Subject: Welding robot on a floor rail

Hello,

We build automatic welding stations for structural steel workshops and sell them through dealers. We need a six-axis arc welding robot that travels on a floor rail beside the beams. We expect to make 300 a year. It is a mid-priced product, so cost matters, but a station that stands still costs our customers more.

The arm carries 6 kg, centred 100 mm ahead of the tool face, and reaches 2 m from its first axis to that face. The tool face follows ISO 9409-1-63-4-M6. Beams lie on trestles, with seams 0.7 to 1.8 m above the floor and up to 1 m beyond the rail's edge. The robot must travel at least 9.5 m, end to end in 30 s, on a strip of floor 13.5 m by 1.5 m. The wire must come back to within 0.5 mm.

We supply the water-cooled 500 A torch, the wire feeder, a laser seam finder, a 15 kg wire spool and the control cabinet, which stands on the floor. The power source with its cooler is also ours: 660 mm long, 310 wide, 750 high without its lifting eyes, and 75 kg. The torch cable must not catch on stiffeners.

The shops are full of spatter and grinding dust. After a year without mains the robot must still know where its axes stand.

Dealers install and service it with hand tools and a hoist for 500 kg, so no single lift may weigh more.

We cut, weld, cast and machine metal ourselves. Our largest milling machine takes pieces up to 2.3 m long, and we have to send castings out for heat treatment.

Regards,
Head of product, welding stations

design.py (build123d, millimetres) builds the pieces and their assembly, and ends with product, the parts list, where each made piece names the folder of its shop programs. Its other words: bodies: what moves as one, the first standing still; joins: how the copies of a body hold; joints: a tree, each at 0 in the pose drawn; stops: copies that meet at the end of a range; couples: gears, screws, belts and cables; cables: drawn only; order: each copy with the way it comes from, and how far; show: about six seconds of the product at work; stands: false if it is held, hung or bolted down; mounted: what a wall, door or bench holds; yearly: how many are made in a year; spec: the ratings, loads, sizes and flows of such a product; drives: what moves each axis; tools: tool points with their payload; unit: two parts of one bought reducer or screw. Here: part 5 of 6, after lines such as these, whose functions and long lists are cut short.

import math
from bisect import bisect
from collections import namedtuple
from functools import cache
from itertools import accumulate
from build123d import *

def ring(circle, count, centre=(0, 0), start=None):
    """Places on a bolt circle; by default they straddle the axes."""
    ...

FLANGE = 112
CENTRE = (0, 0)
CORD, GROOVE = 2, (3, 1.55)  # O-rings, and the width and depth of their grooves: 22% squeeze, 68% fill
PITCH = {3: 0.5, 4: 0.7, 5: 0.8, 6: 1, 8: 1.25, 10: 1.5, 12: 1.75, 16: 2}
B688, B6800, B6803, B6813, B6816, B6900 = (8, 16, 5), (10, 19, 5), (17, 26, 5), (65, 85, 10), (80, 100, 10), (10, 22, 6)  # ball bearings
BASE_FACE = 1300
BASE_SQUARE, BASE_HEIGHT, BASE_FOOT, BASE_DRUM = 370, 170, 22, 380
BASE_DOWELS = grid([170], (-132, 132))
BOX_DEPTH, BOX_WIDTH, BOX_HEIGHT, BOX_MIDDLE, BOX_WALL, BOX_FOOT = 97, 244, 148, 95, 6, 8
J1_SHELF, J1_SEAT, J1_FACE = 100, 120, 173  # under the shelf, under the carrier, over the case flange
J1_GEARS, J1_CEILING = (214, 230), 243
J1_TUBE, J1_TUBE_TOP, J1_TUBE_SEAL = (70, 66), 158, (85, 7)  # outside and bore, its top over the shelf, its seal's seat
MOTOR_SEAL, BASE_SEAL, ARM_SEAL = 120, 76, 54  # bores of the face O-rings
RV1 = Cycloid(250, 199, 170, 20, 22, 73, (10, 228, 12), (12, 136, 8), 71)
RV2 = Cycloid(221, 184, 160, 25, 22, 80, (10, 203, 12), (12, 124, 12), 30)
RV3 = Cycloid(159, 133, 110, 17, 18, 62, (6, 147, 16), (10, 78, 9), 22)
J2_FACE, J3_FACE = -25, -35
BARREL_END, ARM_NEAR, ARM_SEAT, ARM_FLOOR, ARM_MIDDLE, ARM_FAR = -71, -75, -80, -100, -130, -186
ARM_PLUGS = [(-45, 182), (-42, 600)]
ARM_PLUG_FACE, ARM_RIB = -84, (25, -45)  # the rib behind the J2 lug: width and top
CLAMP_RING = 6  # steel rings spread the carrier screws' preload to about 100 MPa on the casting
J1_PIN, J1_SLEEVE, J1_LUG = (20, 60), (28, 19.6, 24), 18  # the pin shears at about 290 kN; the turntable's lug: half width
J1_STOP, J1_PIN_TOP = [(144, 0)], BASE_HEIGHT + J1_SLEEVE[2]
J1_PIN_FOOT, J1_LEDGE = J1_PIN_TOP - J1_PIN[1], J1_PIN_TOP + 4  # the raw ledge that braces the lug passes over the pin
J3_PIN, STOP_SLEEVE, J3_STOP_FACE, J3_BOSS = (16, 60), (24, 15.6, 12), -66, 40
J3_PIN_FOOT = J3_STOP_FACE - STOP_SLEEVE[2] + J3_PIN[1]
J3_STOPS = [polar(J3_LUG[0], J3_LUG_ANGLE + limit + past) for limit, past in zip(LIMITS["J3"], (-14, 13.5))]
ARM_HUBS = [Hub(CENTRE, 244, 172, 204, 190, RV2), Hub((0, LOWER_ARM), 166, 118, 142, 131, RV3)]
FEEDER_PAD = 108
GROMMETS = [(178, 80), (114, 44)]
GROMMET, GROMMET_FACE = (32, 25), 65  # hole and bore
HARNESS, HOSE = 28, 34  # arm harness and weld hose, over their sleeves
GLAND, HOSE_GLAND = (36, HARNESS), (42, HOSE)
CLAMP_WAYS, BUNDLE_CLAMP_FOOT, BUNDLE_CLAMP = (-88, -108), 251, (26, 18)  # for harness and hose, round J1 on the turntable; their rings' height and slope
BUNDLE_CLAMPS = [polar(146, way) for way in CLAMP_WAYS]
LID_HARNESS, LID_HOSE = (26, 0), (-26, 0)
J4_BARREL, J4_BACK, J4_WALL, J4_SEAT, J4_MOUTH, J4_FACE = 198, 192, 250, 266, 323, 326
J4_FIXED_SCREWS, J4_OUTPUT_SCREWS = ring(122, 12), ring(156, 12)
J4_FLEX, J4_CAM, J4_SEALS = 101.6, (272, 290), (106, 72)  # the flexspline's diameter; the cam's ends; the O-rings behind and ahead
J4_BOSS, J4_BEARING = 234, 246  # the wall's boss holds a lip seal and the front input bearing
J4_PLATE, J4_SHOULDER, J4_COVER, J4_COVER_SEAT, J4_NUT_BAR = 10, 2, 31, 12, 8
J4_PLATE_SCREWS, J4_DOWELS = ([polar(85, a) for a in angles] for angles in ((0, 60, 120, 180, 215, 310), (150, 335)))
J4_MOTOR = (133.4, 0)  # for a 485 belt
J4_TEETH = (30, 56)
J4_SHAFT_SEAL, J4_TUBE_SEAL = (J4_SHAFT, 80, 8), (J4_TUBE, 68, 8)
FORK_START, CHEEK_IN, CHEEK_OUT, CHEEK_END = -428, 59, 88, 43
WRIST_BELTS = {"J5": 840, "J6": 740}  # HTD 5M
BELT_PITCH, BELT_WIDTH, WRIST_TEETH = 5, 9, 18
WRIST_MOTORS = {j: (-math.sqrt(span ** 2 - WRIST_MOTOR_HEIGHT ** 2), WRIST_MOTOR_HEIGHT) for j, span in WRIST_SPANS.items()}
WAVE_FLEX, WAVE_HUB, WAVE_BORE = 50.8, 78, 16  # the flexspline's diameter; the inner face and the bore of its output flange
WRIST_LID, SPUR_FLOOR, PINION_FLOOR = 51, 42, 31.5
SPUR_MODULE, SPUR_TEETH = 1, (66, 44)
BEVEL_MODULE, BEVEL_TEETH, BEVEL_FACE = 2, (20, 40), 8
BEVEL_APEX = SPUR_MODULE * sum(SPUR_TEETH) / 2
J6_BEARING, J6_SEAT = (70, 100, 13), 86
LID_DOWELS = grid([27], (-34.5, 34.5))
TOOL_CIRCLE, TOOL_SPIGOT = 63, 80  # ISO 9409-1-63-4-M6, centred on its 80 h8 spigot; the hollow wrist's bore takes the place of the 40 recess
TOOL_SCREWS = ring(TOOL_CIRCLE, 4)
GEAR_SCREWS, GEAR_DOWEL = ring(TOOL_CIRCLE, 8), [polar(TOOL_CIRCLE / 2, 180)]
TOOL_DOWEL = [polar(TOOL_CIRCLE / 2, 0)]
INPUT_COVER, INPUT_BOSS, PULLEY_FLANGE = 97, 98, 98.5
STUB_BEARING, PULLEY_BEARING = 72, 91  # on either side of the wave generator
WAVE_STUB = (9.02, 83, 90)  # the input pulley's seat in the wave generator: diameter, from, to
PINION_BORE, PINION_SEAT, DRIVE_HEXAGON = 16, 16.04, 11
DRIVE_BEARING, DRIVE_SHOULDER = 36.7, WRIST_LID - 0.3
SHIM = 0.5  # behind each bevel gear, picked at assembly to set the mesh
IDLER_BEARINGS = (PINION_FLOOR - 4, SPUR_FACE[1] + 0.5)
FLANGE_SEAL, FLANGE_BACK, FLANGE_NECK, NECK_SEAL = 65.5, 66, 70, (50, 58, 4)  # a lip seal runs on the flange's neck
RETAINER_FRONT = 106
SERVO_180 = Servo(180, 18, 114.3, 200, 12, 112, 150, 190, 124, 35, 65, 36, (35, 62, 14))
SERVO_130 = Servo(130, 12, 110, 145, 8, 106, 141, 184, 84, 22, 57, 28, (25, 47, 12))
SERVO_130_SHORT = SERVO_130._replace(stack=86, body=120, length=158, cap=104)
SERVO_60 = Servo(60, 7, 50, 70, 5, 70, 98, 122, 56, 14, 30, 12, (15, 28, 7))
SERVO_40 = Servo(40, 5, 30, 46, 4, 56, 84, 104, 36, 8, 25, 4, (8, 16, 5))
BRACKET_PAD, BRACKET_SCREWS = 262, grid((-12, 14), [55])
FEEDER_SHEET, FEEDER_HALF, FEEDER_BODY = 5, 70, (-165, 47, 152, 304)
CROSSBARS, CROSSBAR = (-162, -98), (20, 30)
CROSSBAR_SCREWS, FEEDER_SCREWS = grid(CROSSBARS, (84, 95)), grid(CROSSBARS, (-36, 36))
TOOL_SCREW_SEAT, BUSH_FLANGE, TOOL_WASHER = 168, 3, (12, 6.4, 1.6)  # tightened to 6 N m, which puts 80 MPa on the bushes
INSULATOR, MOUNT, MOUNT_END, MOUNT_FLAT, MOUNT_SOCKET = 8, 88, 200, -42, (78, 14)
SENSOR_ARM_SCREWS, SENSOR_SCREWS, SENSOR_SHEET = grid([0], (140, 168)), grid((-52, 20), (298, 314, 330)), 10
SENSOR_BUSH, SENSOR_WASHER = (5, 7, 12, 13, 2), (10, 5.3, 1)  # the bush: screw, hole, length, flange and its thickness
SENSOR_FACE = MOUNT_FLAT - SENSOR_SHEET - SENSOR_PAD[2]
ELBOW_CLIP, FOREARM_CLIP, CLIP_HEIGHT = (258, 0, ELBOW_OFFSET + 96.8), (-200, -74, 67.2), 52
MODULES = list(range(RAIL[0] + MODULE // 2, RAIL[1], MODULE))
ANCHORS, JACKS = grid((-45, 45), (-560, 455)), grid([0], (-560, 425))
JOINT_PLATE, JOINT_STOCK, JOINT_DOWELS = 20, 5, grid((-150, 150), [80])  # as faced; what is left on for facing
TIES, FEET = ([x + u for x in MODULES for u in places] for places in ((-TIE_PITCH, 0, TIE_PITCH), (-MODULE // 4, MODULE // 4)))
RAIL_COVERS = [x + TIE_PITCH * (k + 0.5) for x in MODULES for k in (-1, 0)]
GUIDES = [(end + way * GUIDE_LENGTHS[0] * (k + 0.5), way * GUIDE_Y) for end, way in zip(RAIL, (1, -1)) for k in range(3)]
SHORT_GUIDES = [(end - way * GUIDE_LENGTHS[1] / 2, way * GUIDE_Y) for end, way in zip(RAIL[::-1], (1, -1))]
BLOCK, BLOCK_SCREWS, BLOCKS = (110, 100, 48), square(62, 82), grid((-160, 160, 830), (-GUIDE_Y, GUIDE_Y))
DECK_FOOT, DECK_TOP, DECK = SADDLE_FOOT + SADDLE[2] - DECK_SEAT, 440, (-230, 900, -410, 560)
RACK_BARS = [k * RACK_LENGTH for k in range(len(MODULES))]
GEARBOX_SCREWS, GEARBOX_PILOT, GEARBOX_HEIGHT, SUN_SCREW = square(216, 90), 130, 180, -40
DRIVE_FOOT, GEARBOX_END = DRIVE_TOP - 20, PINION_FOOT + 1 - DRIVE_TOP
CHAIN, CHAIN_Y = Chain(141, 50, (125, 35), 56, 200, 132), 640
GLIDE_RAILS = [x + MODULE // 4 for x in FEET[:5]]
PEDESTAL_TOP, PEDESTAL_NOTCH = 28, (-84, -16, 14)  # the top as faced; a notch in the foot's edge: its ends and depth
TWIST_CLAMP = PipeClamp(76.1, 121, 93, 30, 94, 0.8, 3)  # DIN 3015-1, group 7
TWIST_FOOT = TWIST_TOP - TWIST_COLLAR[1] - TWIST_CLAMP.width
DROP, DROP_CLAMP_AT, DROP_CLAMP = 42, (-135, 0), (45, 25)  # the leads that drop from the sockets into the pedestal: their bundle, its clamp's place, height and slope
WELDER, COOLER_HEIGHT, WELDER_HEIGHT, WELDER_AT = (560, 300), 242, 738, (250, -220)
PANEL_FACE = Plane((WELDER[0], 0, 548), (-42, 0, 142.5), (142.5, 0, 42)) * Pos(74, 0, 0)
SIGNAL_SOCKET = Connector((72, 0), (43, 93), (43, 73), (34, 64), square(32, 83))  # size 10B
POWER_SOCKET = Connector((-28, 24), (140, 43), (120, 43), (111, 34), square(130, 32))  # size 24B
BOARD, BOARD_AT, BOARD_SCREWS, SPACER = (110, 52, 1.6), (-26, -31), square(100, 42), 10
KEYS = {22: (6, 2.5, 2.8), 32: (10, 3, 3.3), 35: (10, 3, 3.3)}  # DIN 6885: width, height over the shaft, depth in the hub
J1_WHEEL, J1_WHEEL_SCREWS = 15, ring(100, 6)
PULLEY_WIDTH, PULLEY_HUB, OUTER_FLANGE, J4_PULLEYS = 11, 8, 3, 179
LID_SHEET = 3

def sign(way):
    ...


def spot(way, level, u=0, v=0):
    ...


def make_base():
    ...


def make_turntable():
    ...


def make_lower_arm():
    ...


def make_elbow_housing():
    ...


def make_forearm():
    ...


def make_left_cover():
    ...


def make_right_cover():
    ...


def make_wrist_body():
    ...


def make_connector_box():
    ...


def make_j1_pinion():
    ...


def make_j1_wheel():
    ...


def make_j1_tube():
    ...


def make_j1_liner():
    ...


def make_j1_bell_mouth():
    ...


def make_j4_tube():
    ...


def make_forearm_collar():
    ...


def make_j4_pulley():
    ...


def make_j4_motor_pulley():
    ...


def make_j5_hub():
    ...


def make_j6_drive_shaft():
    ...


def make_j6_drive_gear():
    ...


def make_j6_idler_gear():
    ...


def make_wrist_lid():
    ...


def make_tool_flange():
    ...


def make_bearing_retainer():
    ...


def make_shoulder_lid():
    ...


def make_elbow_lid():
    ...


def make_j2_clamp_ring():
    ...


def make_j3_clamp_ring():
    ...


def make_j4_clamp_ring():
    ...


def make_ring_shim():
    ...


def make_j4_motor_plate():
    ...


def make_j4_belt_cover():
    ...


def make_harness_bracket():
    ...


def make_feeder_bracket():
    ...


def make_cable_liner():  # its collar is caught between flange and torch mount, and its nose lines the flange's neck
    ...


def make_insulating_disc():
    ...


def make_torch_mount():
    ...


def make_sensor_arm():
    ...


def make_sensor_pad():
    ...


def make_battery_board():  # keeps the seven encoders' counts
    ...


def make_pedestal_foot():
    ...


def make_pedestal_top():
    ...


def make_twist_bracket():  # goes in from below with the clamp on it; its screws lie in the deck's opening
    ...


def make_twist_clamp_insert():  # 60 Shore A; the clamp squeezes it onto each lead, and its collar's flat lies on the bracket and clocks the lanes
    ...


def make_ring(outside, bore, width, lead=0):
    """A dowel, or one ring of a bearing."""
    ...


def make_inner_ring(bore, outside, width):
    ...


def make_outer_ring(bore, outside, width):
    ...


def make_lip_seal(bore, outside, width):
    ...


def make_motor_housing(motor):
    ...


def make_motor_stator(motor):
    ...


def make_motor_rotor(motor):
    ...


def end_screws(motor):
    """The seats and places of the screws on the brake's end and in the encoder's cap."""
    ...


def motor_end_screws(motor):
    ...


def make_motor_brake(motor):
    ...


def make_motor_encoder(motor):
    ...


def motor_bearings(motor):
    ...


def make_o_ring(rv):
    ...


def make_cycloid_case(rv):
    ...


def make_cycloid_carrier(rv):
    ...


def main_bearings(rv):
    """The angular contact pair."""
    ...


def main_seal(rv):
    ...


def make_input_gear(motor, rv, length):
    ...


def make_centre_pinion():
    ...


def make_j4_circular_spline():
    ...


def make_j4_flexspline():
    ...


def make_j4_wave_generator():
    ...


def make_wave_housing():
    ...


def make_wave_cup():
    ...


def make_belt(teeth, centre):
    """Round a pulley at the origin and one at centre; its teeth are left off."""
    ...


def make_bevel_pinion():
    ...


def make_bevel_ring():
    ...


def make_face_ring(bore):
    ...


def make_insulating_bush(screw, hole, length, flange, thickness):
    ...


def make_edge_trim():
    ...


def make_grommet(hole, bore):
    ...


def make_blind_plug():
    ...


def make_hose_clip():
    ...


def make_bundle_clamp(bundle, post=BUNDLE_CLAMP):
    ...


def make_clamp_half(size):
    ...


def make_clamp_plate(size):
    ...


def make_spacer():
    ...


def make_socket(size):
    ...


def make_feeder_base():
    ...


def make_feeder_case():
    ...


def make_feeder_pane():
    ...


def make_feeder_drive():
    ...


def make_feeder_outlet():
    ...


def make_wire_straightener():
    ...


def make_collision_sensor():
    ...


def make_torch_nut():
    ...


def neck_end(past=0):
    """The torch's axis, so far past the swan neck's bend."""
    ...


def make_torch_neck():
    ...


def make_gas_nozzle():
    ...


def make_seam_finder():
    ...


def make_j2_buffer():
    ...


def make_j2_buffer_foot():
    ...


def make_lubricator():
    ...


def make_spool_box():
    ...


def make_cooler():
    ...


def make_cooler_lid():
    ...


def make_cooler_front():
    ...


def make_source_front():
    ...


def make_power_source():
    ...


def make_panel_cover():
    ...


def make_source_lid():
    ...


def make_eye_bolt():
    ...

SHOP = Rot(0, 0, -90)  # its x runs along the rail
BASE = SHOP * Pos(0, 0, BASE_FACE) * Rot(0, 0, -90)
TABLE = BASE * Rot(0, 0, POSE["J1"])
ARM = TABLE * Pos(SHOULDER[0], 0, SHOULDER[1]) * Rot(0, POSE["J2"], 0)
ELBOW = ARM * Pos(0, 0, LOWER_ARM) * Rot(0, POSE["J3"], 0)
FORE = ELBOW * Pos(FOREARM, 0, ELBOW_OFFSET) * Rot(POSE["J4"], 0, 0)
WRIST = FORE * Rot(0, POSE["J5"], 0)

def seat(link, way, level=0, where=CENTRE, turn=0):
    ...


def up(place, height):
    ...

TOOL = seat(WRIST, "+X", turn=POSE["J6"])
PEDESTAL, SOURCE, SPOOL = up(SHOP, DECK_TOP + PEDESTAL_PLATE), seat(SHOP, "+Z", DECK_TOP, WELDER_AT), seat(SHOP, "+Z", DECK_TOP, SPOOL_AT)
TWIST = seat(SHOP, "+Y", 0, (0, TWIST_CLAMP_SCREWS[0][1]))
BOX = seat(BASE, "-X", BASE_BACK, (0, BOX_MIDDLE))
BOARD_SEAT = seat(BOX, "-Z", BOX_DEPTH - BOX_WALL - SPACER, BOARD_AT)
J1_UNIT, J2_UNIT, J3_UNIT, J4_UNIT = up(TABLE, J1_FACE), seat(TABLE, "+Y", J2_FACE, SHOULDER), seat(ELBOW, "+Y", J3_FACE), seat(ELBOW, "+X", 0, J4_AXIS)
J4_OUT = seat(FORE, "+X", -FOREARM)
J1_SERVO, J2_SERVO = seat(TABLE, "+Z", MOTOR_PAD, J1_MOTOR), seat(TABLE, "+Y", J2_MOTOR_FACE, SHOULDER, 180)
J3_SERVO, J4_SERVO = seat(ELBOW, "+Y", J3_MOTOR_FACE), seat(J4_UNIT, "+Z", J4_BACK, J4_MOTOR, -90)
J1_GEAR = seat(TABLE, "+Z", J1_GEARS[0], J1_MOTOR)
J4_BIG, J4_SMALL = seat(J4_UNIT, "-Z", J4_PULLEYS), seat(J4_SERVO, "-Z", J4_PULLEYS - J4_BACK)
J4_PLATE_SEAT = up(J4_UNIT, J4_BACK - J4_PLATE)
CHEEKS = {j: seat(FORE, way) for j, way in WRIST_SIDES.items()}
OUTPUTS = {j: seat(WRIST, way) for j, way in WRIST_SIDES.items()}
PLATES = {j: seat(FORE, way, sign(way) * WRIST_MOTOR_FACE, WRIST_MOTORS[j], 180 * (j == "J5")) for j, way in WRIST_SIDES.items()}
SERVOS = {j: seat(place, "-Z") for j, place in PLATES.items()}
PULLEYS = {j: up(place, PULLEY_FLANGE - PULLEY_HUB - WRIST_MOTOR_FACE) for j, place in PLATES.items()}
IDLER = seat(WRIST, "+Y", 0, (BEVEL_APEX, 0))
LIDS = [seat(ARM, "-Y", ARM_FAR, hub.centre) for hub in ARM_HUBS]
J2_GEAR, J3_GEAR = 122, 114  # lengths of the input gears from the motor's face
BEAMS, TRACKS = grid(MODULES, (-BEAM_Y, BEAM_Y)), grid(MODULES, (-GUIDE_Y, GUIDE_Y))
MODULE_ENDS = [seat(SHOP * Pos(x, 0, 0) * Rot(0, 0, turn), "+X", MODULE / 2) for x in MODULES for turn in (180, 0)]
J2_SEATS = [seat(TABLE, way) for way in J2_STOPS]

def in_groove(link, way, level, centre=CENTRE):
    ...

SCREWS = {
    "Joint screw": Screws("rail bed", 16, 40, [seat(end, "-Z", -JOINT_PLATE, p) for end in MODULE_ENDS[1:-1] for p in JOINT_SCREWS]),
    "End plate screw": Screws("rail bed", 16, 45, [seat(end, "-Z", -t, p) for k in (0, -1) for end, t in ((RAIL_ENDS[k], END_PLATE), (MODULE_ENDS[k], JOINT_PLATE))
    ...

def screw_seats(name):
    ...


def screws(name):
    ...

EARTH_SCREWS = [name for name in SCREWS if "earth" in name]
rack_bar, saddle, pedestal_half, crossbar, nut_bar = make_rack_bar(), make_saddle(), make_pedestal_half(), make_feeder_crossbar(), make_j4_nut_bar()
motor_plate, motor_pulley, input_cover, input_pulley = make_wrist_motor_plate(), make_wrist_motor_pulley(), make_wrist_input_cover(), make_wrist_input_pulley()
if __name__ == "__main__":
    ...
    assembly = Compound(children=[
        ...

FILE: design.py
        SHOP * Pos(0, 0, DECK_TOP) * make_pedestal_foot(),  # Pedestal foot-1
        *[PEDESTAL * Rot(0, 0, turn) * pedestal_half for turn in (0, 180)],  # Pedestal half
        up(BASE, -PEDESTAL_TOP) * make_pedestal_top(),  # Pedestal top-1
        PEDESTAL * Rot(0, 0, 180) * make_edge_trim(),  # Edge trim-1
        SHOP * make_twist_bracket(),  # Twist bracket-1
        *[TWIST * Rot(turn, 0, 0) * make_clamp_half(TWIST_CLAMP) for turn in (180, 0)],  # Twist clamp half
        up(TWIST, TWIST_CLAMP.height / 2) * make_clamp_plate(TWIST_CLAMP),  # Twist clamp plate-1
        up(BASE, TWIST_FOOT - BASE_FACE) * make_twist_clamp_insert(),  # Twist clamp insert-1
        seat(BASE, "+Z", 0, DROP_CLAMP_AT) * make_bundle_clamp(DROP, DROP_CLAMP),  # Drop clamp-1
        PEDESTAL * make_lubricator(),  # Lubricator-1
        SPOOL * make_spool_box(),  # Spool box-1
        SOURCE * make_cooler(),  # Cooler-1
        SOURCE * make_cooler_lid(),  # Cooler lid-1
        SOURCE * make_cooler_front(),  # Cooler front-1
        SOURCE * make_power_source(),  # Power source-1
        SOURCE * make_source_lid(),  # Source lid-1
        SOURCE * make_source_front(),  # Source front-1
        SOURCE * PANEL_FACE * make_panel_cover(),  # Panel cover-1
        *[SOURCE * Pos(x, y, WELDER_HEIGHT) * make_eye_bolt() for x, y in ((30, -95), (470, 95))],  # Eye bolt

        BASE * make_base(),  # Base-1
        *[seat(BASE, "+Z", -15, p) * make_ring(12, 0, 30, 1.2) for p in BASE_DOWELS],  # Base dowel
        seat(BASE, "+Z", J1_PIN_FOOT, *J1_STOP) * make_ring(J1_PIN[0] + 0.02, 0, J1_PIN[1], 1.5),  # J1 stop pin-1
        seat(BASE, "+Z", BASE_HEIGHT, *J1_STOP) * make_ring(*J1_SLEEVE),  # J1 stop sleeve-1
        *[seat(ELBOW, "-Y", J3_PIN_FOOT, p) * make_ring(J3_PIN[0] + 0.02, 0, J3_PIN[1], 1) for p in J3_STOPS],  # J3 stop pin
        *[seat(ELBOW, "-Y", J3_STOP_FACE, p) * make_ring(*STOP_SLEEVE) for p in J3_STOPS],  # Stop sleeve
        *[in_groove(BASE, *face) * make_face_ring(BASE_SEAL) for face in (("+Z", J1_SEAT), ("-Z", J1_SHELF))],  # Base O-ring
        BOX * make_connector_box(),  # Connector box-1
        seat(BOX, "+Z", BOX_DEPTH, SIGNAL_SOCKET.centre) * make_socket(SIGNAL_SOCKET),  # Socket-1
        seat(BOX, "+Z", BOX_DEPTH, POWER_SOCKET.centre) * make_socket(POWER_SOCKET),  # Power socket-1
        *[seat(BOARD_SEAT, "+Z", -SPACER, p) * make_spacer() for p in BOARD_SCREWS],  # Spacer
        BOARD_SEAT * make_battery_board(),  # Battery board-1
        up(BASE, J1_SHELF) * make_j1_tube(),  # J1 tube-1
        up(BASE, J1_SHELF) * make_j1_liner(),  # J1 liner-1
        up(BASE, J1_SHELF) * make_j1_bell_mouth(),  # J1 bell mouth-1
        up(BASE, J1_FACE) * make_cycloid_carrier(RV1),  # J1 reducer carrier-1
        J1_UNIT * make_cycloid_case(RV1),  # J1 reducer case-1
        *[J1_UNIT * race for race in main_bearings(RV1)],  # J1 main bearing
        J1_UNIT * main_seal(RV1),  # J1 main seal-1
        J1_UNIT * make_o_ring(RV1),  # J1 O-ring-1
        TABLE * make_turntable(),  # Turntable-1
        TABLE * make_centre_pinion(),  # J1 centre pinion-1
        up(TABLE, J1_GEARS[0]) * make_j1_wheel(),  # J1 wheel-1
        up(TABLE, J1_GEARS[1] + 4) * make_inner_ring(*B6816),  # J1 input bearing inner-1
        up(TABLE, J1_GEARS[1] + 4) * make_outer_ring(*B6816),  # J1 input bearing outer-1
        seat(TABLE, "-Z", J1_GEARS[1] + 23) * make_lip_seal(J1_TUBE[0], *J1_TUBE_SEAL),  # J1 tube seal-1
        J1_GEAR * make_j1_pinion(),  # J1 pinion-1
        J1_SERVO * make_motor_housing(SERVO_130),  # J1 motor housing-1
        J1_SERVO * make_motor_stator(SERVO_130),  # J1 motor stator-1
        J1_SERVO * make_motor_rotor(SERVO_130),  # J1 motor rotor-1
        J1_SERVO * make_motor_brake(SERVO_130),  # J1 motor brake-1
        J1_SERVO * make_motor_encoder(SERVO_130),  # J1 motor encoder-1
        *[J1_SERVO * race for race in motor_bearings(SERVO_130)],  # J1 motor bearing
        *[J1_SERVO * screw for screw in motor_end_screws(SERVO_130)],  # J1 motor end screw
        up(TABLE, BRACKET_PAD) * make_harness_bracket(),  # Harness bracket-1
        seat(TABLE, "+Z", BUNDLE_CLAMP_FOOT, BUNDLE_CLAMPS[0], CLAMP_WAYS[0]) * make_bundle_clamp(HARNESS),  # Bundle clamp-1
        seat(TABLE, "+Z", BUNDLE_CLAMP_FOOT, BUNDLE_CLAMPS[1], CLAMP_WAYS[1]) * make_bundle_clamp(HOSE),  # Hose clamp-1

        J2_UNIT * make_cycloid_case(RV2),  # J2 reducer case-1
        *[J2_UNIT * race for race in main_bearings(RV2)],  # J2 main bearing
        J2_UNIT * main_seal(RV2),  # J2 main seal-1
        J2_UNIT * make_o_ring(RV2),  # J2 O-ring-1
        seat(ARM, "+Y", J2_FACE) * make_cycloid_carrier(RV2),  # J2 reducer carrier-1
        J2_SERVO * make_input_gear(SERVO_180, RV2, J2_GEAR),  # J2 input gear-1
        J2_SERVO * make_motor_housing(SERVO_180),  # J2 motor housing-1
        J2_SERVO * make_motor_stator(SERVO_180),  # J2 motor stator-1
        J2_SERVO * make_motor_rotor(SERVO_180),  # J2 motor rotor-1
        J2_SERVO * make_motor_brake(SERVO_180),  # J2 motor brake-1
        J2_SERVO * make_motor_encoder(SERVO_180),  # J2 motor encoder-1
        *[J2_SERVO * race for race in motor_bearings(SERVO_180)],  # J2 motor bearing
        *[J2_SERVO * screw for screw in motor_end_screws(SERVO_180)],  # J2 motor end screw
        *[in_groove(place, "+Z", 0) * make_face_ring(MOTOR_SEAL) for place in (J1_SERVO, J2_SERVO, J3_SERVO)],  # Motor O-ring
        *[place * make_j2_buffer() for place in J2_SEATS],  # J2 buffer
        *[place * make_j2_buffer_foot() for place in J2_SEATS],  # J2 buffer foot
        ARM * make_lower_arm(),  # Lower arm-1
        *[in_groove(ARM, "+Y", ARM_SEAT, hub.centre) * make_face_ring(ARM_SEAL) for hub in ARM_HUBS],  # Arm O-ring
        seat(ARM, "-Y", ARM_FLOOR) * make_j2_clamp_ring(),  # J2 clamp ring-1
        seat(ARM, "-Y", ARM_FLOOR, ARM_HUBS[1].centre) * make_j3_clamp_ring(),  # J3 clamp ring-1
        LIDS[0] * make_shoulder_lid(),  # Shoulder lid-1
        LIDS[1] * make_elbow_lid(),  # Elbow lid-1
        *[seat(lid, "+Z", LID_SHEET, LID_HARNESS) * make_grommet(*GLAND) for lid in LIDS],  # Lid grommet
        *[seat(lid, "+Z", LID_SHEET, LID_HOSE) * make_grommet(*HOSE_GLAND) for lid in LIDS],  # Hose grommet
        *[seat(ARM, "+Y", ARM_PLUG_FACE, p) * make_blind_plug() for p in ARM_PLUGS],  # Blind plug

        seat(ARM, "+Y", J3_FACE, ARM_HUBS[1].centre) * make_cycloid_carrier(RV3),  # J3 reducer carrier-1
        J3_UNIT * make_cycloid_case(RV3),  # J3 reducer case-1
        *[J3_UNIT * race for race in main_bearings(RV3)],  # J3 main bearing
        J3_UNIT * main_seal(RV3),  # J3 main seal-1
        J3_UNIT * make_o_ring(RV3),  # J3 O-ring-1
        J3_SERVO * make_input_gear(SERVO_130, RV3, J3_GEAR),  # J3 input gear-1
        J3_SERVO * make_motor_housing(SERVO_130_SHORT),  # J3 motor housing-1
        J3_SERVO * make_motor_stator(SERVO_130_SHORT),  # J3 motor stator-1
        J3_SERVO * make_motor_rotor(SERVO_130_SHORT),  # J3 motor rotor-1
        J3_SERVO * make_motor_brake(SERVO_130_SHORT),  # J3 motor brake-1
        J3_SERVO * make_motor_encoder(SERVO_130_SHORT),  # J3 motor encoder-1
        *[J3_SERVO * race for race in motor_bearings(SERVO_130_SHORT)],  # J3 motor bearing
        *[J3_SERVO * screw for screw in motor_end_screws(SERVO_130_SHORT)],  # J3 motor end screw
        ELBOW * make_elbow_housing(),  # Elbow housing-1
        *[seat(ELBOW, "+Y", GROMMET_FACE, p) * make_grommet(*GROMMET) for p in GROMMETS],  # Elbow grommet
        seat(ELBOW, "-Y", -GROMMET_FACE, GROMMETS[0]) * make_grommet(*GLAND),  # Elbow gland-1
        ELBOW * Pos(ELBOW_CLIP) * make_hose_clip(),  # Elbow hose clip-1
        ELBOW * make_feeder_bracket(),  # Feeder bracket-1
        *[ELBOW * Pos(x, 0, 0) * crossbar for x in CROSSBARS],  # Feeder crossbar
        ELBOW * make_feeder_base(),  # Feeder base-1
        ELBOW * make_feeder_case(),  # Feeder case-1
        ELBOW * make_feeder_pane(),  # Feeder pane-1
        ELBOW * make_feeder_drive(),  # Feeder drive-1
        ELBOW * make_feeder_outlet(),  # Feeder outlet-1
        ELBOW * make_wire_straightener(),  # Wire straightener-1

        J4_UNIT * make_j4_circular_spline(),  # J4 circular spline-1
        up(J4_UNIT, J4_WALL - CLAMP_RING) * make_j4_clamp_ring(),  # J4 clamp ring-1
        J4_UNIT * make_j4_wave_generator(),  # J4 wave generator-1
        J4_OUT * make_j4_flexspline(),  # J4 flexspline-1
        up(J4_OUT, J4_FACE) * make_j4_tube(),  # J4 tube-1
        up(J4_OUT, J4_FACE) * make_forearm_collar(),  # Forearm collar-1
        J4_PLATE_SEAT * make_j4_motor_plate(),  # J4 motor plate-1
        *[seat(J4_PLATE_SEAT, "+Z", 0, p) * make_ring(5, 0, 20, 0.5) for p in J4_DOWELS],  # J4 plate dowel
        *[up(J4_UNIT, x) * make_inner_ring(*B6813) for x in (J4_BACK - J4_PLATE - J4_SHOULDER, J4_BEARING)],  # J4 input bearing inner
        *[up(J4_UNIT, x) * make_outer_ring(*B6813) for x in (J4_BACK - J4_PLATE - J4_SHOULDER, J4_BEARING)],  # J4 input bearing outer
        up(J4_UNIT, J4_BOSS + 3) * make_lip_seal(*J4_SHAFT_SEAL),  # J4 shaft seal-1
        up(J4_UNIT, J4_CAM[1]) * make_lip_seal(*J4_TUBE_SEAL),  # J4 tube seal-1
        in_groove(J4_UNIT, "-Z", J4_SEAT) * make_face_ring(J4_SEALS[0]),  # J4 back O-ring-1
        in_groove(J4_OUT, "+Z", J4_FACE) * make_face_ring(J4_SEALS[1]),  # J4 front O-ring-1
        J4_SERVO * make_motor_housing(SERVO_60),  # J4 motor housing-1
        J4_SERVO * make_motor_stator(SERVO_60),  # J4 motor stator-1
        J4_SERVO * make_motor_rotor(SERVO_60),  # J4 motor rotor-1
        J4_SERVO * make_motor_brake(SERVO_60),  # J4 motor brake-1
        J4_SERVO * make_motor_encoder(SERVO_60),  # J4 motor encoder-1
        *[J4_SERVO * race for race in motor_bearings(SERVO_60)],  # J4 motor bearing
        *[seat(J4_PLATE_SEAT, "+Z", -J4_NUT_BAR, p) * nut_bar for p in ring(SERVO_60.circle / math.sqrt(2), 2, J4_MOTOR, 0)],  # J4 nut bar
        J4_BIG * make_j4_pulley(),  # J4 pulley-1
        J4_SMALL * make_j4_motor_pulley(),  # J4 motor pulley-1
        up(J4_BIG, PULLEY_HUB + 1.5) * make_belt(J4_TEETH[::-1], J4_MOTOR),  # J4 belt-1
        up(J4_PLATE_SEAT, -J4_COVER) * make_j4_belt_cover(),  # J4 belt cover-1

        FORE * make_forearm(),  # Forearm-1
        FORE * Pos(0, CHEEK_OUT, 0) * make_left_cover(),  # Left cover-1
        FORE * Pos(0, -CHEEK_OUT, 0) * make_right_cover(),  # Right cover-1
        FORE * Pos(FOREARM_CLIP) * make_hose_clip(),  # Forearm hose clip-1
        SERVOS["J5"] * make_motor_housing(SERVO_40),  # J5 motor housing-1
        SERVOS["J5"] * make_motor_stator(SERVO_40),  # J5 motor stator-1
        SERVOS["J5"] * make_motor_rotor(SERVO_40),  # J5 motor rotor-1
        SERVOS["J5"] * make_motor_brake(SERVO_40),  # J5 motor brake-1
        SERVOS["J5"] * make_motor_encoder(SERVO_40),  # J5 motor encoder-1
        *[SERVOS["J5"] * race for race in motor_bearings(SERVO_40)],  # J5 motor bearing
        SERVOS["J6"] * make_motor_housing(SERVO_40),  # J6 motor housing-1
        SERVOS["J6"] * make_motor_stator(SERVO_40),  # J6 motor stator-1
        SERVOS["J6"] * make_motor_rotor(SERVO_40),  # J6 motor rotor-1
        SERVOS["J6"] * make_motor_brake(SERVO_40),  # J6 motor brake-1
        SERVOS["J6"] * make_motor_encoder(SERVO_40),  # J6 motor encoder-1
        *[SERVOS["J6"] * race for race in motor_bearings(SERVO_40)],  # J6 motor bearing
        *[place * motor_plate for place in PLATES.values()],  # Wrist motor plate
        *[place * motor_pulley for place in PULLEYS.values()],  # Wrist motor pulley
        *[place * input_cover for place in CHEEKS.values()],  # Wrist input cover
        *[place * input_pulley for place in CHEEKS.values()],  # Wrist input pulley
        *[up(place, PULLEY_BEARING) * make_inner_ring(*B6900) for place in CHEEKS.values()],  # Pulley bearing inner
        *[up(place, PULLEY_BEARING) * make_outer_ring(*B6900) for place in CHEEKS.values()],  # Pulley bearing outer
        *[up(place, STUB_BEARING) * make_inner_ring(*B688) for place in CHEEKS.values()],  # Stub bearing inner
        *[up(place, STUB_BEARING) * make_outer_ring(*B688) for place in CHEEKS.values()],  # Stub bearing outer
        up(CHEEKS["J5"], PULLEY_FLANGE + 1.5) * make_belt((WRIST_TEETH, WRIST_TEETH), WRIST_MOTORS["J5"]),  # J5 belt-1
        seat(FORE, "-Y", PULLEY_FLANGE + 1.5 + BELT_WIDTH) * make_belt((WRIST_TEETH, WRIST_TEETH), WRIST_MOTORS["J6"]),  # J6 belt-1
        CHEEKS["J5"] * make_wave_housing(),  # J5 circular spline-1
        OUTPUTS["J5"] * make_wave_cup(),  # J5 flexspline-1
        up(CHEEKS["J5"], WAVE_STUB[1]) * make_ring(WAVE_FLEX - 2.1, 9, 7),  # J5 wave generator-1
        CHEEKS["J6"] * make_wave_housing(),  # J6 circular spline-1
        OUTPUTS["J6"] * make_wave_cup(),  # J6 flexspline-1
        up(CHEEKS["J6"], WAVE_STUB[1]) * make_ring(WAVE_FLEX - 2.1, 9, 7),  # J6 wave generator-1

        WRIST * make_wrist_body(),  # Wrist body-1
        OUTPUTS["J5"] * make_j5_hub(),  # J5 hub-1
        OUTPUTS["J6"] * make_wrist_lid(),  # Wrist lid-1
        *[seat(OUTPUTS["J6"], "+Z", WRIST_LID - 5, p) * make_ring(3, 0, 10, 0.3) for p in LID_DOWELS],  # Lid dowel
        OUTPUTS["J6"] * make_j6_drive_shaft(),  # J6 drive shaft-1
        OUTPUTS["J6"] * make_j6_drive_gear(),  # J6 drive gear-1
        up(OUTPUTS["J6"], WRIST_LID) * make_inner_ring(*B6803),  # Wrist bearing inner-1
        up(OUTPUTS["J6"], WRIST_LID) * make_outer_ring(*B6803),  # Wrist bearing outer-1
        up(OUTPUTS["J6"], DRIVE_BEARING) * make_inner_ring(*B6800),  # Drive shaft bearing inner-1
        up(OUTPUTS["J6"], DRIVE_BEARING) * make_outer_ring(*B6800),  # Drive shaft bearing outer-1
        IDLER * Rot(0, 0, 180 / SPUR_TEETH[1]) * make_j6_idler_gear(),  # J6 idler gear-1
        IDLER * Rot(0, 0, 180 / BEVEL_TEETH[0]) * make_bevel_pinion(),  # Bevel pinion-1
        *[up(IDLER, z) * make_inner_ring(*B6800) for z in IDLER_BEARINGS],  # Idler bearing inner
        *[up(IDLER, z) * make_outer_ring(*B6800) for z in IDLER_BEARINGS],  # Idler bearing outer
        up(IDLER, SPUR_FLOOR - SHIM) * make_ring(22, PINION_BORE + 0.1, SHIM),  # Pinion shim-1
        up(TOOL, BEVEL_APEX) * make_bevel_ring(),  # Bevel ring-1
        up(TOOL, J6_SEAT - SHIM) * make_ring_shim(),  # Ring shim-1
        seat(TOOL, "+Z", J6_SEAT - 6, *GEAR_DOWEL) * make_ring(4, 0, 12, 0.4),  # Bevel ring dowel-1
        up(TOOL, J6_SEAT) * make_inner_ring(*J6_BEARING),  # Flange bearing inner-1
        up(TOOL, J6_SEAT) * make_outer_ring(*J6_BEARING),  # Flange bearing outer-1
        seat(WRIST, "+X") * make_bearing_retainer(),  # Bearing retainer-1
        seat(TOOL, "-Z", RETAINER_FRONT) * make_lip_seal(TOOL_SPIGOT, 96, 4),  # Flange seal-1
        seat(WRIST, "+X", FLANGE_SEAL) * make_lip_seal(*NECK_SEAL),  # Neck seal-1
        TOOL * make_tool_flange(),  # Tool flange-1
        TOOL * make_cable_liner(),  # Cable liner-1
        seat(TOOL, "+Z", FLANGE - 6, TOOL_DOWEL[0]) * make_ring(6.01, 0, 20, 0.6),  # Tool dowel-1
        TOOL * make_insulating_disc(),  # Insulating disc-1
        TOOL * make_torch_mount(),  # Torch mount-1
        *[place * make_insulating_bush(6, 8, 10, 14, BUSH_FLANGE) for place in screw_seats("Tool screw")],  # Insulating bush
        *[up(place, BUSH_FLANGE) * make_ring(*TOOL_WASHER) for place in screw_seats("Tool screw")],  # Tool washer
        TOOL * make_collision_sensor(),  # Collision sensor-1
        TOOL * make_torch_nut(),  # Torch nut-1
        TOOL * make_torch_neck(),  # Torch neck-1
        TOOL * neck_end() * make_gas_nozzle(),  # Gas nozzle-1
        seat(TOOL, "+X", MOUNT_FLAT - SENSOR_SHEET) * make_sensor_arm(),  # Sensor arm-1
        TOOL * make_seam_finder(),  # Seam finder-1
        seat(TOOL, "+X", SENSOR_FACE) * make_sensor_pad(),  # Sensor pad-1
        *[place * make_insulating_bush(*SENSOR_BUSH) for place in screw_seats("Sensor screw")],  # Sensor bush
        *[up(place, SENSOR_BUSH[4]) * make_ring(*SENSOR_WASHER) for place in screw_seats("Sensor screw")],  # Sensor washer

        *screws("Joint screw"),  # Joint screw
        *screws("End plate screw"),  # End plate screw
        *screws("Jack screw"),  # Jack screw
        *screws("Trough screw"),  # Trough screw
        *screws("Glide rail screw"),  # Glide rail screw
        *screws("Chain anchor screw"),  # Chain anchor screw
        *screws("Chain tow screw"),  # Chain tow screw
        *screws("Guide screw"),  # Guide screw
        *screws("Rack screw"),  # Rack screw
        *screws("Rail earth screw"),  # Rail earth screw
        *screws("Deck earth screw"),  # Deck earth screw
        *screws("Base earth screw"),  # Base earth screw
        *screws("Arm earth screw"),  # Arm earth screw
        *screws("Rail cover screw"),  # Rail cover screw
        *screws("Tow plate screw"),  # Tow plate screw
        *screws("Mesh bar screw"),  # Mesh bar screw
        *screws("Mesh screw"),  # Mesh screw
        *screws("Hanger screw"),  # Hanger screw
        *screws("Deck screw"),  # Deck screw
        *screws("Switch plate screw"),  # Switch plate screw
        *screws("Switch screw"),  # Switch screw
        *screws("Gearbox screw"),  # Gearbox screw
        *screws("Rail motor screw"),  # Rail motor screw
        *screws("Rail pinion set screw"),  # Rail pinion set screw
        *screws("Pinion end screw"),  # Pinion end screw
        *screws("Sun set screw"),  # Sun set screw
        *screws("Guard screw"),  # Guard screw
        *screws("Guard back screw"),  # Guard back screw
        *screws("Pedestal screw"),  # Pedestal screw
        *screws("Twist bracket screw"),  # Twist bracket screw
        *screws("Twist clamp screw"),  # Twist clamp screw
        *screws("Lubricator screw"),  # Lubricator screw
        *screws("Cooler screw"),  # Cooler screw
        *screws("Spool box screw"),  # Spool box screw
        *screws("Base screw"),  # Base screw
        *screws("J1 drain plug"),  # J1 drain plug
        *screws("Box screw"),  # Box screw
        *screws("Socket screw"),  # Socket screw
        *screws("Board screw"),  # Board screw
        *screws("J1 carrier screw"),  # J1 carrier screw
        *screws("J1 tube screw"),  # J1 tube screw
        *screws("J1 case screw"),  # J1 case screw
        *screws("J1 wheel screw"),  # J1 wheel screw
        *screws("J1 pinion set screw"),  # J1 pinion set screw
        *screws("J1 motor screw"),  # J1 motor screw
        *screws("Harness bracket screw"),  # Harness bracket screw
        *screws("J1 grease plug"),  # J1 grease plug
        *screws("J2 grease plug"),  # J2 grease plug
        *screws("Arm grease plug"),  # Arm grease plug
        *screws("J2 case screw"),  # J2 case screw
        *screws("J2 carrier screw"),  # J2 carrier screw
        *screws("J2 gear screw"),  # J2 gear screw
        *screws("J2 motor screw"),  # J2 motor screw
        *screws("J2 buffer screw"),  # J2 buffer screw
        *screws("Shoulder lid screw"),  # Shoulder lid screw
        *screws("Elbow lid screw"),  # Elbow lid screw
        *screws("J3 case screw"),  # J3 case screw
        *screws("J3 carrier screw"),  # J3 carrier screw

        *screws("J3 grease plug"),  # J3 grease plug
        *screws("J3 gear screw"),  # J3 gear screw
        *screws("J3 motor screw"),  # J3 motor screw
        *screws("J4 fixed screw"),  # J4 fixed screw
        *screws("J4 grease plug"),  # J4 grease plug
        *screws("J4 output screw"),  # J4 output screw
        *screws("J4 plate screw"),  # J4 plate screw
        *screws("J4 motor screw"),  # J4 motor screw
        *screws("J4 pulley set screw"),  # J4 pulley set screw
        *screws("J4 motor set screw"),  # J4 motor set screw
        *screws("J4 cover screw"),  # J4 cover screw
        *screws("Feeder bracket screw"),  # Feeder bracket screw
        *screws("Left crossbar screw"),  # Left crossbar screw
        *screws("Right crossbar screw"),  # Right crossbar screw
        *screws("Feeder screw"),  # Feeder screw
        *screws("J5 motor screw"),  # J5 motor screw
        *screws("J6 motor screw"),  # J6 motor screw
        *screws("J5 plate screw"),  # J5 plate screw
        *screws("J6 plate screw"),  # J6 plate screw
        *screws("J5 motor set screw"),  # J5 motor set screw
        *screws("J6 motor set screw"),  # J6 motor set screw
        *screws("J5 housing screw"),  # J5 housing screw
        *screws("J6 housing screw"),  # J6 housing screw
        *screws("J5 cover screw"),  # J5 cover screw
        *screws("J6 cover screw"),  # J6 cover screw
        *screws("Cheek plug"),  # Cheek plug
        *screws("J5 output screw"),  # J5 output screw
        *screws("J6 output screw"),  # J6 output screw
        *screws("Wrist lid screw"),  # Wrist lid screw
        *screws("Wrist grease plug"),  # Wrist grease plug
        *screws("Retainer screw"),  # Retainer screw
        *screws("Bevel ring screw"),  # Bevel ring screw
        *screws("Tool screw"),  # Tool screw
        *screws("Torch screw"),  # Torch screw
        *screws("Sensor arm screw"),  # Sensor arm screw
        *screws("Sensor screw"),  # Sensor screw
    ])


# ======== The product

WHITE, NAVY, GREY, LIGHT_GREY, BLACK, RED = "#e9e7e4 paint", "#262c38 paint", "#4b4e55 paint", "#b9babd paint", "#191b20 paint", "#c0283a paint"
IRON, CAST_ALLOY, ALLOY, SHEET_ALLOY, MILD, TOUGH = "ductile iron", "aluminium A356", "aluminium 6061-T6", "aluminium 5052-H32", "mild steel S235", "alloy steel 42CrMo4"
PIECES, CARRIERS, UNITS = {}, {}, {}  # what each piece is; the body of each of its copies; the copies of each bought unit


def made(name, bodies, material, finish, count=1):
    PIECES[name] = {"folder": name.lower().replace(" ", "_"), "material": material, "finish": finish}
    CARRIERS[name] = [bodies] * count if isinstance(bodies, str) else bodies


def bought(name, bodies, what, finish=None, grams=None, count=1, **more):
    PIECES[name] = {"bought": what, **({"finish": finish} if finish else {}), **({"grams": grams} if grams else {}), **more}
    CARRIERS[name] = [bodies] * count if isinstance(bodies, str) else bodies


def every(*names):
    return [f"{name}-{k + 1}" for name in names for k in range(len(CARRIERS[name]))]


def unit(key, what, *parts):
    """Parts (name, body, finish, grams, tapped holes) that are bought as one."""
    for name, body, finish, grams, *holes in parts:
        bought(name, body, what, finish, grams, **({"threads": sum(holes, [])} if holes else {}))
    UNITS[key] = every(*(part[0] for part in parts))


def threads(way, level, places, d, depth, male=False):
    return [{"male": male, "d": d, "pitch": PITCH[d], "from": list(spot(way, level, *p)), "to": list(spot(way, level - sign(way) * depth, *p))} for p in places]


def servo(axis, body, motor, rating, grams):
    shaft_end = [threads("-Z", -motor.reach, [CENTRE], 8, 22)] if motor.shaft in KEYS else []
    ends = [(f"{axis} motor end screw", [body] * 8, "zinc steel", 1.7, threads("+Z", 0, [CENTRE], 4, 8, True))] if motor.flange > 60 else []
    brake, cap = ([threads("+Z", level, places, 4, 9.5)] if ends else [] for level, places in end_screws(motor))
    unit(f"{axis} motor", f"{axis} AC servo motor {rating}, {motor.flange} flange, with 24 V brake and absolute encoder",
         (f"{axis} motor housing", body, BLACK if motor.flange > 60 else "aluminium", 0.2 * grams), (f"{axis} motor stator", body, "copper", 0.4 * grams),
         (f"{axis} motor rotor", f"{axis} rotor", "steel", 0.2 * grams, *shaft_end), (f"{axis} motor brake", body, BLACK, 0.14 * grams, *brake),
         (f"{axis} motor encoder", body, BLACK, 0.04 * grams, *cap), (f"{axis} motor bearing", [body] * 2, "steel", 0.008 * grams), *ends)


def cycloid(axis, rv, what, case, carrier, gear, grams):
    size, circle, count = rv.carrier_bolts
    unit(f"{axis} reducer", f"cycloidal reducer {what}", (f"{axis} reducer case", case, "blackened steel", 0.3 * grams),
         (f"{axis} reducer carrier", carrier, "steel", 0.62 * grams, threads("-Z", rv.behind - rv.length, ring(circle, count), size, 24)),
         (f"{axis} main bearing", [case] * 2, "steel", round(1.7 * rv.carrier)), (f"{axis} main seal", case, "black rubber", 25),
         (f"{axis} O-ring", case, "black rubber", 2))
    PIECES[f"{axis} O-ring"]["material"] = "rubber NBR"
    bought(gear[0], gear[1], f"cycloidal reducer {what}", "steel", 0.04 * grams, **({"threads": gear[2]} if gear[2:] else {}))


def bearing(name, what, inner, outer, grams=None):
    bought(f"{name} inner", inner, what, "steel", grams and 0.4 * grams)
    bought(f"{name} outer", outer, what, "steel", grams and 0.6 * grams)


for name, count in (("Rail foot", len(FEET)), ("Rail beam", len(BEAMS)), ("Rail tie", len(TIES)), ("Rail track", len(TRACKS)), ("Rail end plate", 2),
                    ("Rail shield", len(MODULES)), ("Rack bar", len(RACK_BARS)), ("Home dog", 1), ("Limit dog", 2), ("Joint plate", len(MODULE_ENDS)), ("Chain trough", len(MODULES))):
    made(name, "rail bed", MILD, GREY, count)
made("Rail cover", "rail bed", SHEET_ALLOY, "aluminium", len(RAIL_COVERS))
made("Glide rail", "rail bed", "galvanised steel DX51D", "zinc steel", len(GLIDE_RAILS))
for name, count in (("Saddle", 6), ("Deck", 1), ("Drive hanger", 2), ("Drive plate", 1), ("Switch plate", 1), ("Pinion guard", 1), ("Guard back", 1),
                    ("Tow plate", 1), ("Mesh bar", 1), ("Pedestal foot", 1), ("Pedestal half", 2), ("Pedestal top", 1)):
    made(name, "carriage", MILD, GREY, count)
made("Twist bracket", "carriage", MILD, GREY)
made("Twist clamp insert", "carriage", "rubber NBR", "black rubber")
made("Rail pinion", "rail pinion", TOUGH, "blackened steel")
made("Pinion washer", "rail pinion", MILD, "zinc steel")
made("Base", "carriage", IRON, NAVY)
made("Connector box", "carriage", CAST_ALLOY, LIGHT_GREY)
made("Battery board", "carriage", "FR4", "green plastic")
made("J1 tube", "carriage", "steel C45", "steel")
made("J1 liner", "carriage", "PA6", "black plastic")
made("J1 bell mouth", "carriage", "PA6", "black plastic")
made("Turntable", "turntable", IRON, WHITE)
made("J1 wheel", "J1 input", TOUGH, "steel")
made("J1 pinion", "J1 rotor", TOUGH, "steel")
made("Harness bracket", "turntable", MILD, BLACK)
made("Lower arm", "lower arm", CAST_ALLOY, WHITE)  # a heat-treater brings the raw castings of all four aluminium links to T6, which yields at 165 MPa
made("J2 clamp ring", "lower arm", "steel C45", "zinc steel")
made("J3 clamp ring", "lower arm", "steel C45", "zinc steel")
made("Shoulder lid", "lower arm", SHEET_ALLOY, WHITE)
made("Elbow lid", "lower arm", SHEET_ALLOY, WHITE)
made("Elbow housing", "elbow", CAST_ALLOY, WHITE)
made("J4 clamp ring", "elbow", "steel C45", "zinc steel")
made("Feeder bracket", "elbow", MILD, WHITE)
made("Feeder crossbar", "elbow", ALLOY, "aluminium", 2)
made("J4 motor plate", "elbow", ALLOY, WHITE)
made("J4 nut bar", "elbow", MILD, "zinc steel", 2)
made("J4 belt cover", "elbow", CAST_ALLOY, WHITE)
made("J4 pulley", "J4 input", ALLOY, "aluminium")
made("J4 motor pulley", "J4 rotor", ALLOY, "aluminium")
made("Forearm collar", "forearm", ALLOY, WHITE)
made("J4 tube", "forearm", "steel C45", "blackened steel")
for name in ("Forearm", "Left cover", "Right cover"):
    made(name, "forearm", CAST_ALLOY, WHITE)
made("Wrist motor plate", "forearm", MILD, "zinc steel", 2)
made("Wrist motor pulley", ["J5 rotor", "J6 rotor"], ALLOY, "aluminium")
made("Wrist input cover", "forearm", ALLOY, "aluminium", 2)
made("Wrist input pulley", ["J5 input", "J6 input"], TOUGH, "steel")
made("Wrist body", "wrist", CAST_ALLOY, WHITE)
made("Wrist lid", "wrist", ALLOY, WHITE)
made("J5 hub", "wrist", "steel C45", "blackened steel")
made("Bearing retainer", "wrist", ALLOY, WHITE)
made("J6 drive shaft", "J6 drive", TOUGH, "steel")
made("J6 drive gear", "J6 drive", TOUGH, "steel")
made("J6 idler gear", "J6 idler", TOUGH, "steel")
made("Tool flange", "flange", TOUGH, "blackened steel")
made("Ring shim", "flange", "stainless steel 304", "steel")
made("Cable liner", "flange", "PA6", "black plastic")
made("Insulating disc", "flange", "phenolic laminate", "#4a3028 plastic")
made("Torch mount", "flange", ALLOY, "aluminium")
made("Sensor arm", "flange", SHEET_ALLOY, "aluminium")
made("Sensor pad", "flange", "phenolic laminate", "#4a3028 plastic")

bought("Buffer", "rail bed", "cellular polyurethane crane buffer 80 x 80, 700 J, with M12 stud", "black rubber", 320, 4, material="rubber",
       threads=threads("+Z", 0, [CENTRE], 12, 14, True))
bought("J1 stop pin", "carriage", "hardened dowel pin 20 m6 x 60", "steel", 147)
bought("J1 stop sleeve", "carriage", "polyurethane sleeve 20 x 28 x 24, 95 Shore A", "black rubber", 10, material="rubber")
bought("J3 stop pin", "elbow", "hardened dowel pin 16 m6 x 60", "steel", 94, 2)
bought("Stop sleeve", "elbow", "polyurethane sleeve 16 x 24 x 12, 95 Shore A", "black rubber", 4, 2, material="rubber")
unit("J2 buffers", "polyurethane block buffer 40 x 65 x 60, 95 Shore A, bonded to a steel foot",
     ("J2 buffer", ["turntable"] * 2, "black rubber", 155), ("J2 buffer foot", ["turntable"] * 2, "zinc steel", 100))
PIECES["J2 buffer"]["material"] = "rubber"
bought("Joint dowel", "rail bed", "ISO2338 16x40", count=(len(MODULES) - 1) * len(JOINT_DOWELS))
bought("Jack nut", "rail bed", "ISO4032 M12", count=len(FEET) * len(JACKS))
unit("chain", f"gliding energy chain {CHAIN.inside[1]} x {CHAIN.inside[0]}, R{CHAIN.radius}, {CHAIN.links} links of {CHAIN.pitch}, with pivoting end brackets and strain relief",
     ("Energy chain", "rail bed", "black plastic", 1400), ("Chain bracket", ["rail bed", "carriage"], "black plastic", 220))
bought("Rack", "rail bed", "hardened and ground rack, module 3, 29 x 29", "steel", 69000)  # butted lengths, drawn as one
unit("guides", "profile ball guide HGR35, butt-jointed, with three HGW35 blocks", ("Guide", ["rail bed"] * len(GUIDES), "steel", 22000),
     ("Short guide", ["rail bed"] * len(SHORT_GUIDES), "steel", 9000),
     ("Guide block", ["carriage"] * 6, "steel", 1560, threads("+Z", BLOCK[2], BLOCK_SCREWS, 10, 16)))
unit("gearbox", "planetary gearbox size 142, 10:1",
     ("Gearbox housing", "carriage", BLACK, 11000, threads("+Z", GEARBOX_HEIGHT, ring(SERVO_180.circle, 4), 12, 24)),
     ("Gearbox output", "rail pinion", "steel", 5200, threads("-Z", GEARBOX_END, [CENTRE], 10, 22)),
     ("Gearbox sun", "Rail rotor", "steel", 1000, threads("-X", -30, [(0, SUN_SCREW)], 8, 12.5)))
unit("welder", "pulse MIG power source 500 A, 3 x 380 V, with robot interface, on its water cooler",
     ("Cooler", "carriage", "#26282d paint", 19000), ("Cooler lid", "carriage", RED, 1500),
     ("Cooler front", "carriage", RED, 600), ("Power source", "carriage", "#26282d paint", 50000), ("Source lid", "carriage", RED, 2000),
     ("Source front", "carriage", RED, 1200), ("Panel cover", "carriage", "clear", 100), ("Eye bolt", ["carriage"] * 2, "zinc steel", 60))
unit("feeder", "MIG feeder unit 24 V 90 W with straightener",
     ("Feeder base", "elbow", "#1d2229 plastic", 800, threads("-Z", FEEDER_PAD + FEEDER_SHEET, FEEDER_SCREWS, 6, 16)), ("Feeder case", "elbow", "#a82838 paint", 1200),
     ("Feeder pane", "elbow", "clear", 30), ("Feeder drive", "elbow", "steel", 3400), ("Feeder outlet", "elbow", "brass", 250), ("Wire straightener", "elbow", "zinc steel", 450))
unit("torch", "water-cooled robot MIG torch 500 A with collision sensor",
     ("Collision sensor", "flange", "#22252b plastic", 700,
      *(threads(way, sign(way) * MOUNT_SOCKET[0] / 2, [(0, MOUNT_END - MOUNT_SOCKET[1] / 2)], 4, 11) for way in ("+Y", "-Y", "+X"))),
     ("Torch nut", "flange", RED, 120), ("Torch neck", "flange", "chrome", 480), ("Gas nozzle", "flange", "chrome", 90))
bought("Seam finder", "flange", "laser seam finder 24 V 10 W", BLACK, 850, threads=threads("+X", SENSOR_FACE, SENSOR_SCREWS, 5, 11))
bought("Home switch", "carriage", "inductive home sensor 24 V, range 8", "#c0283a plastic", 60)
bought("Limit switch", "carriage", "inductive safety sensor 24 V, range 8, two channels", "#c0283a plastic", 60)
bought("Lubricator", "carriage", "electric lubricator 24 V 20 W", "#22252b plastic", 1800)
bought("Spool box", "carriage", "closed spool holder with 15 kg of welding wire", "#22252b plastic", 18500)
bought("Socket", "carriage", "heavy-duty connector size 10B, 42 x 10 A, keyed, with hood", LIGHT_GREY, 260)
bought("Power socket", "carriage", "modular heavy-duty connector size 24B, 9 x 40 A, 16 x 16 A and 12 x 10 A, keyed, with hood", LIGHT_GREY, 520)
bought("Spacer", "carriage", "hexagon spacer M3 x 10", "brass", 2, 4, threads=threads("+Z", 0, [CENTRE], 3, 5, True) + threads("+Z", SPACER, [CENTRE], 3, 7))
bought("Base dowel", "carriage", "ISO2338 12x30", count=2)
bought("Lid dowel", "wrist", "ISO2338 3x10", count=2)
bought("J4 plate dowel", "elbow", "ISO2338 5x20", count=2)
bought("Tool dowel", "flange", "insulating zirconia dowel pin 6 m6 x 20", "white plastic", 3.4)  # caught between two blind holes
bought("Insulating bush", "flange", "glass-filled PEEK shoulder washer M6", "#4a3028 plastic", 0.5, 4)
bought("Tool washer", "flange", "ISO7089 M6", count=len(TOOL_SCREWS))
bought("Sensor bush", "flange", "glass-filled PEEK shoulder washer M5", "#4a3028 plastic", 0.6, len(SENSOR_SCREWS))
bought("Sensor washer", "flange", "ISO7089 M5", count=len(SENSOR_SCREWS))
bought("Bevel ring dowel", "flange", "ISO2338 4x12")
bought("Pinion shim", "J6 idler", "shim ring DIN 988 16 x 22 x 0.5", "steel", 0.7)
bought("Hanger washer", "carriage", "ISO7089 M10", count=len(screw_seats("Hanger screw")))
bought("Earth lug", [SCREWS[name].body for name in EARTH_SCREWS for _ in screw_seats(name)], "ring terminal M6", "copper", 0.7)  # only its eye is drawn
for name, bodies, bore in (("Motor O-ring", ["turntable", "turntable", "elbow"], MOTOR_SEAL), ("Base O-ring", ["carriage"] * 2, BASE_SEAL),
                           ("Arm O-ring", ["lower arm"] * 2, ARM_SEAL), ("J4 back O-ring", ["elbow"], J4_SEALS[0]), ("J4 front O-ring", ["forearm"], J4_SEALS[1])):
    bought(name, bodies, f"ORING {bore}x{CORD}", "black rubber", material="rubber NBR")
bought("Edge trim", "carriage", "push-in grommet 60 x 70", "black rubber", 12, material="rubber")
for name, body, count in (("Lid grommet", "lower arm", 2), ("Elbow gland", "elbow", 1)):
    bought(name, body, "split strain-relief grommet 36 x 28", "black rubber", 14, count, material="rubber")
bought("Hose grommet", "lower arm", "split strain-relief grommet 42 x 34", "black rubber", 16, 2, material="rubber")
for name, body, size, grams in (("Bundle clamp", "turntable", HARNESS, 60), ("Hose clamp", "turntable", HOSE, 60), ("Drop clamp", "carriage", DROP, 80)):
    bought(name, body, f"split conduit clamp {size} with ball head, on an M8 post", "black plastic", grams, threads=threads("+Z", 0, [CENTRE], 8, 10, True))
bought("Twist clamp half", "carriage", f"pipe clamp half DIN 3015-1, group 7, {TWIST_CLAMP.bore}", "black plastic", 60, 2, material="PA6")
bought("Twist clamp plate", "carriage", "cover plate DIN 3015-1, group 7", "zinc steel", 80)
bought("Elbow grommet", "elbow", "push-in grommet 32 x 25", "black rubber", 14, 2, material="rubber")
bought("Blind plug", "lower arm", "blind plug 18", "black rubber", 4, 2, material="rubber")
for name, body in (("Elbow hose clip", "elbow"), ("Forearm hose clip", "forearm")):
    bought(name, body, "conduit holder 27 on an M6 post", "black plastic", 30, threads=threads("+Z", 0, [CENTRE], 6, 8, True))
servo("Rail", "carriage", SERVO_180, "2.9 kW 18.6 N m", 18000)
servo("J1", "turntable", SERVO_130, "2 kW 7.7 N m", 9000)
servo("J2", "turntable", SERVO_180, "3 kW 14.3 N m", 17000)
servo("J3", "elbow", SERVO_130_SHORT, "1.5 kW 4.8 N m", 7000)
servo("J4", "elbow", SERVO_60, "400 W 1.27 N m", 1600)
servo("J5", "forearm", SERVO_40, "100 W 0.32 N m", 650)
servo("J6", "forearm", SERVO_40, "100 W 0.32 N m", 650)
RATIOS = {"J1": 36.75, "J2": 102.17, "J3": 105, "J4": 50, "J5": 100, "J6": 50}
cycloid("J1", RV1, "RV-100C, hollow, 36.75:1", "turntable", "carriage", ("J1 centre pinion", "J1 input", threads("+Z", J1_GEARS[0], J1_WHEEL_SCREWS, 5, 10)), 19500)
cycloid("J2", RV2, "RV-125N, 102.17:1", "turntable", "lower arm", ("J2 input gear", "J2 rotor"), 13900)
cycloid("J3", RV3, "RV-42N, 105:1", "elbow", "lower arm", ("J3 input gear", "J3 rotor"), 6300)
unit("J4 reducer", "hollow strain wave reducer size 40, 50:1, with crossed roller bearing and an input shaft bored 57 to order",
     ("J4 circular spline", "elbow", "steel", 2300, threads("-Z", J4_SEAT, J4_FIXED_SCREWS, 6, 18)), ("J4 flexspline", "forearm", "steel", 2000),
     ("J4 wave generator", "J4 input", "steel", 1400), ("J4 tube seal", "J4 input", "black rubber", 15))
PIECES["J4 tube seal"]["material"] = "rubber FKM"
for j, output in (("J5", "wrist"), ("J6", "J6 drive")):
    unit(f"{j} reducer", f"flat strain wave reducer size 20, {RATIOS[j]}:1, with crossed roller bearing",
         (f"{j} circular spline", "forearm", "steel", 350), (f"{j} flexspline", output, "steel", 210), (f"{j} wave generator", f"{j} input", "steel", 90))
    bought(f"{j} belt", "forearm", f"toothed belt HTD {WRIST_BELTS[j]}-5M-9", "black rubber", 28, material="rubber")
bought("J4 belt", "elbow", "toothed belt HTD 485-5M-9", "black rubber", 18, material="rubber")
unit("bevels", "hardened and lapped bevel gear pair, module 2, 20 and 40 teeth", ("Bevel pinion", "J6 idler", "steel", 55),
     ("Bevel ring", "flange", "steel", 240, threads("+Z", J6_SEAT - SHIM - BEVEL_APEX, GEAR_SCREWS, 4, 9)))
bearing("J1 input bearing", "ball bearing 6816, 80 x 100 x 10", "J1 input", "turntable", 150)
bearing("J4 input bearing", "ball bearing 6813-2RS, 65 x 85 x 10", ["J4 input"] * 2, ["elbow"] * 2, 130)
bearing("Pulley bearing", "BEARING 6900", ["J5 input", "J6 input"], ["forearm"] * 2)
bearing("Stub bearing", "BEARING 688", ["J5 input", "J6 input"], ["wrist", "J6 drive"])
bearing("Wrist bearing", "BEARING 6803", "J6 drive", "wrist")
bearing("Drive shaft bearing", "BEARING 6800", "J6 drive", "wrist")
bearing("Idler bearing", "BEARING 6800", ["J6 idler"] * 2, ["wrist"] * 2)
bearing("Flange bearing", "crossed roller bearing RB7013, 70 x 100 x 13", "flange", "wrist", 350)
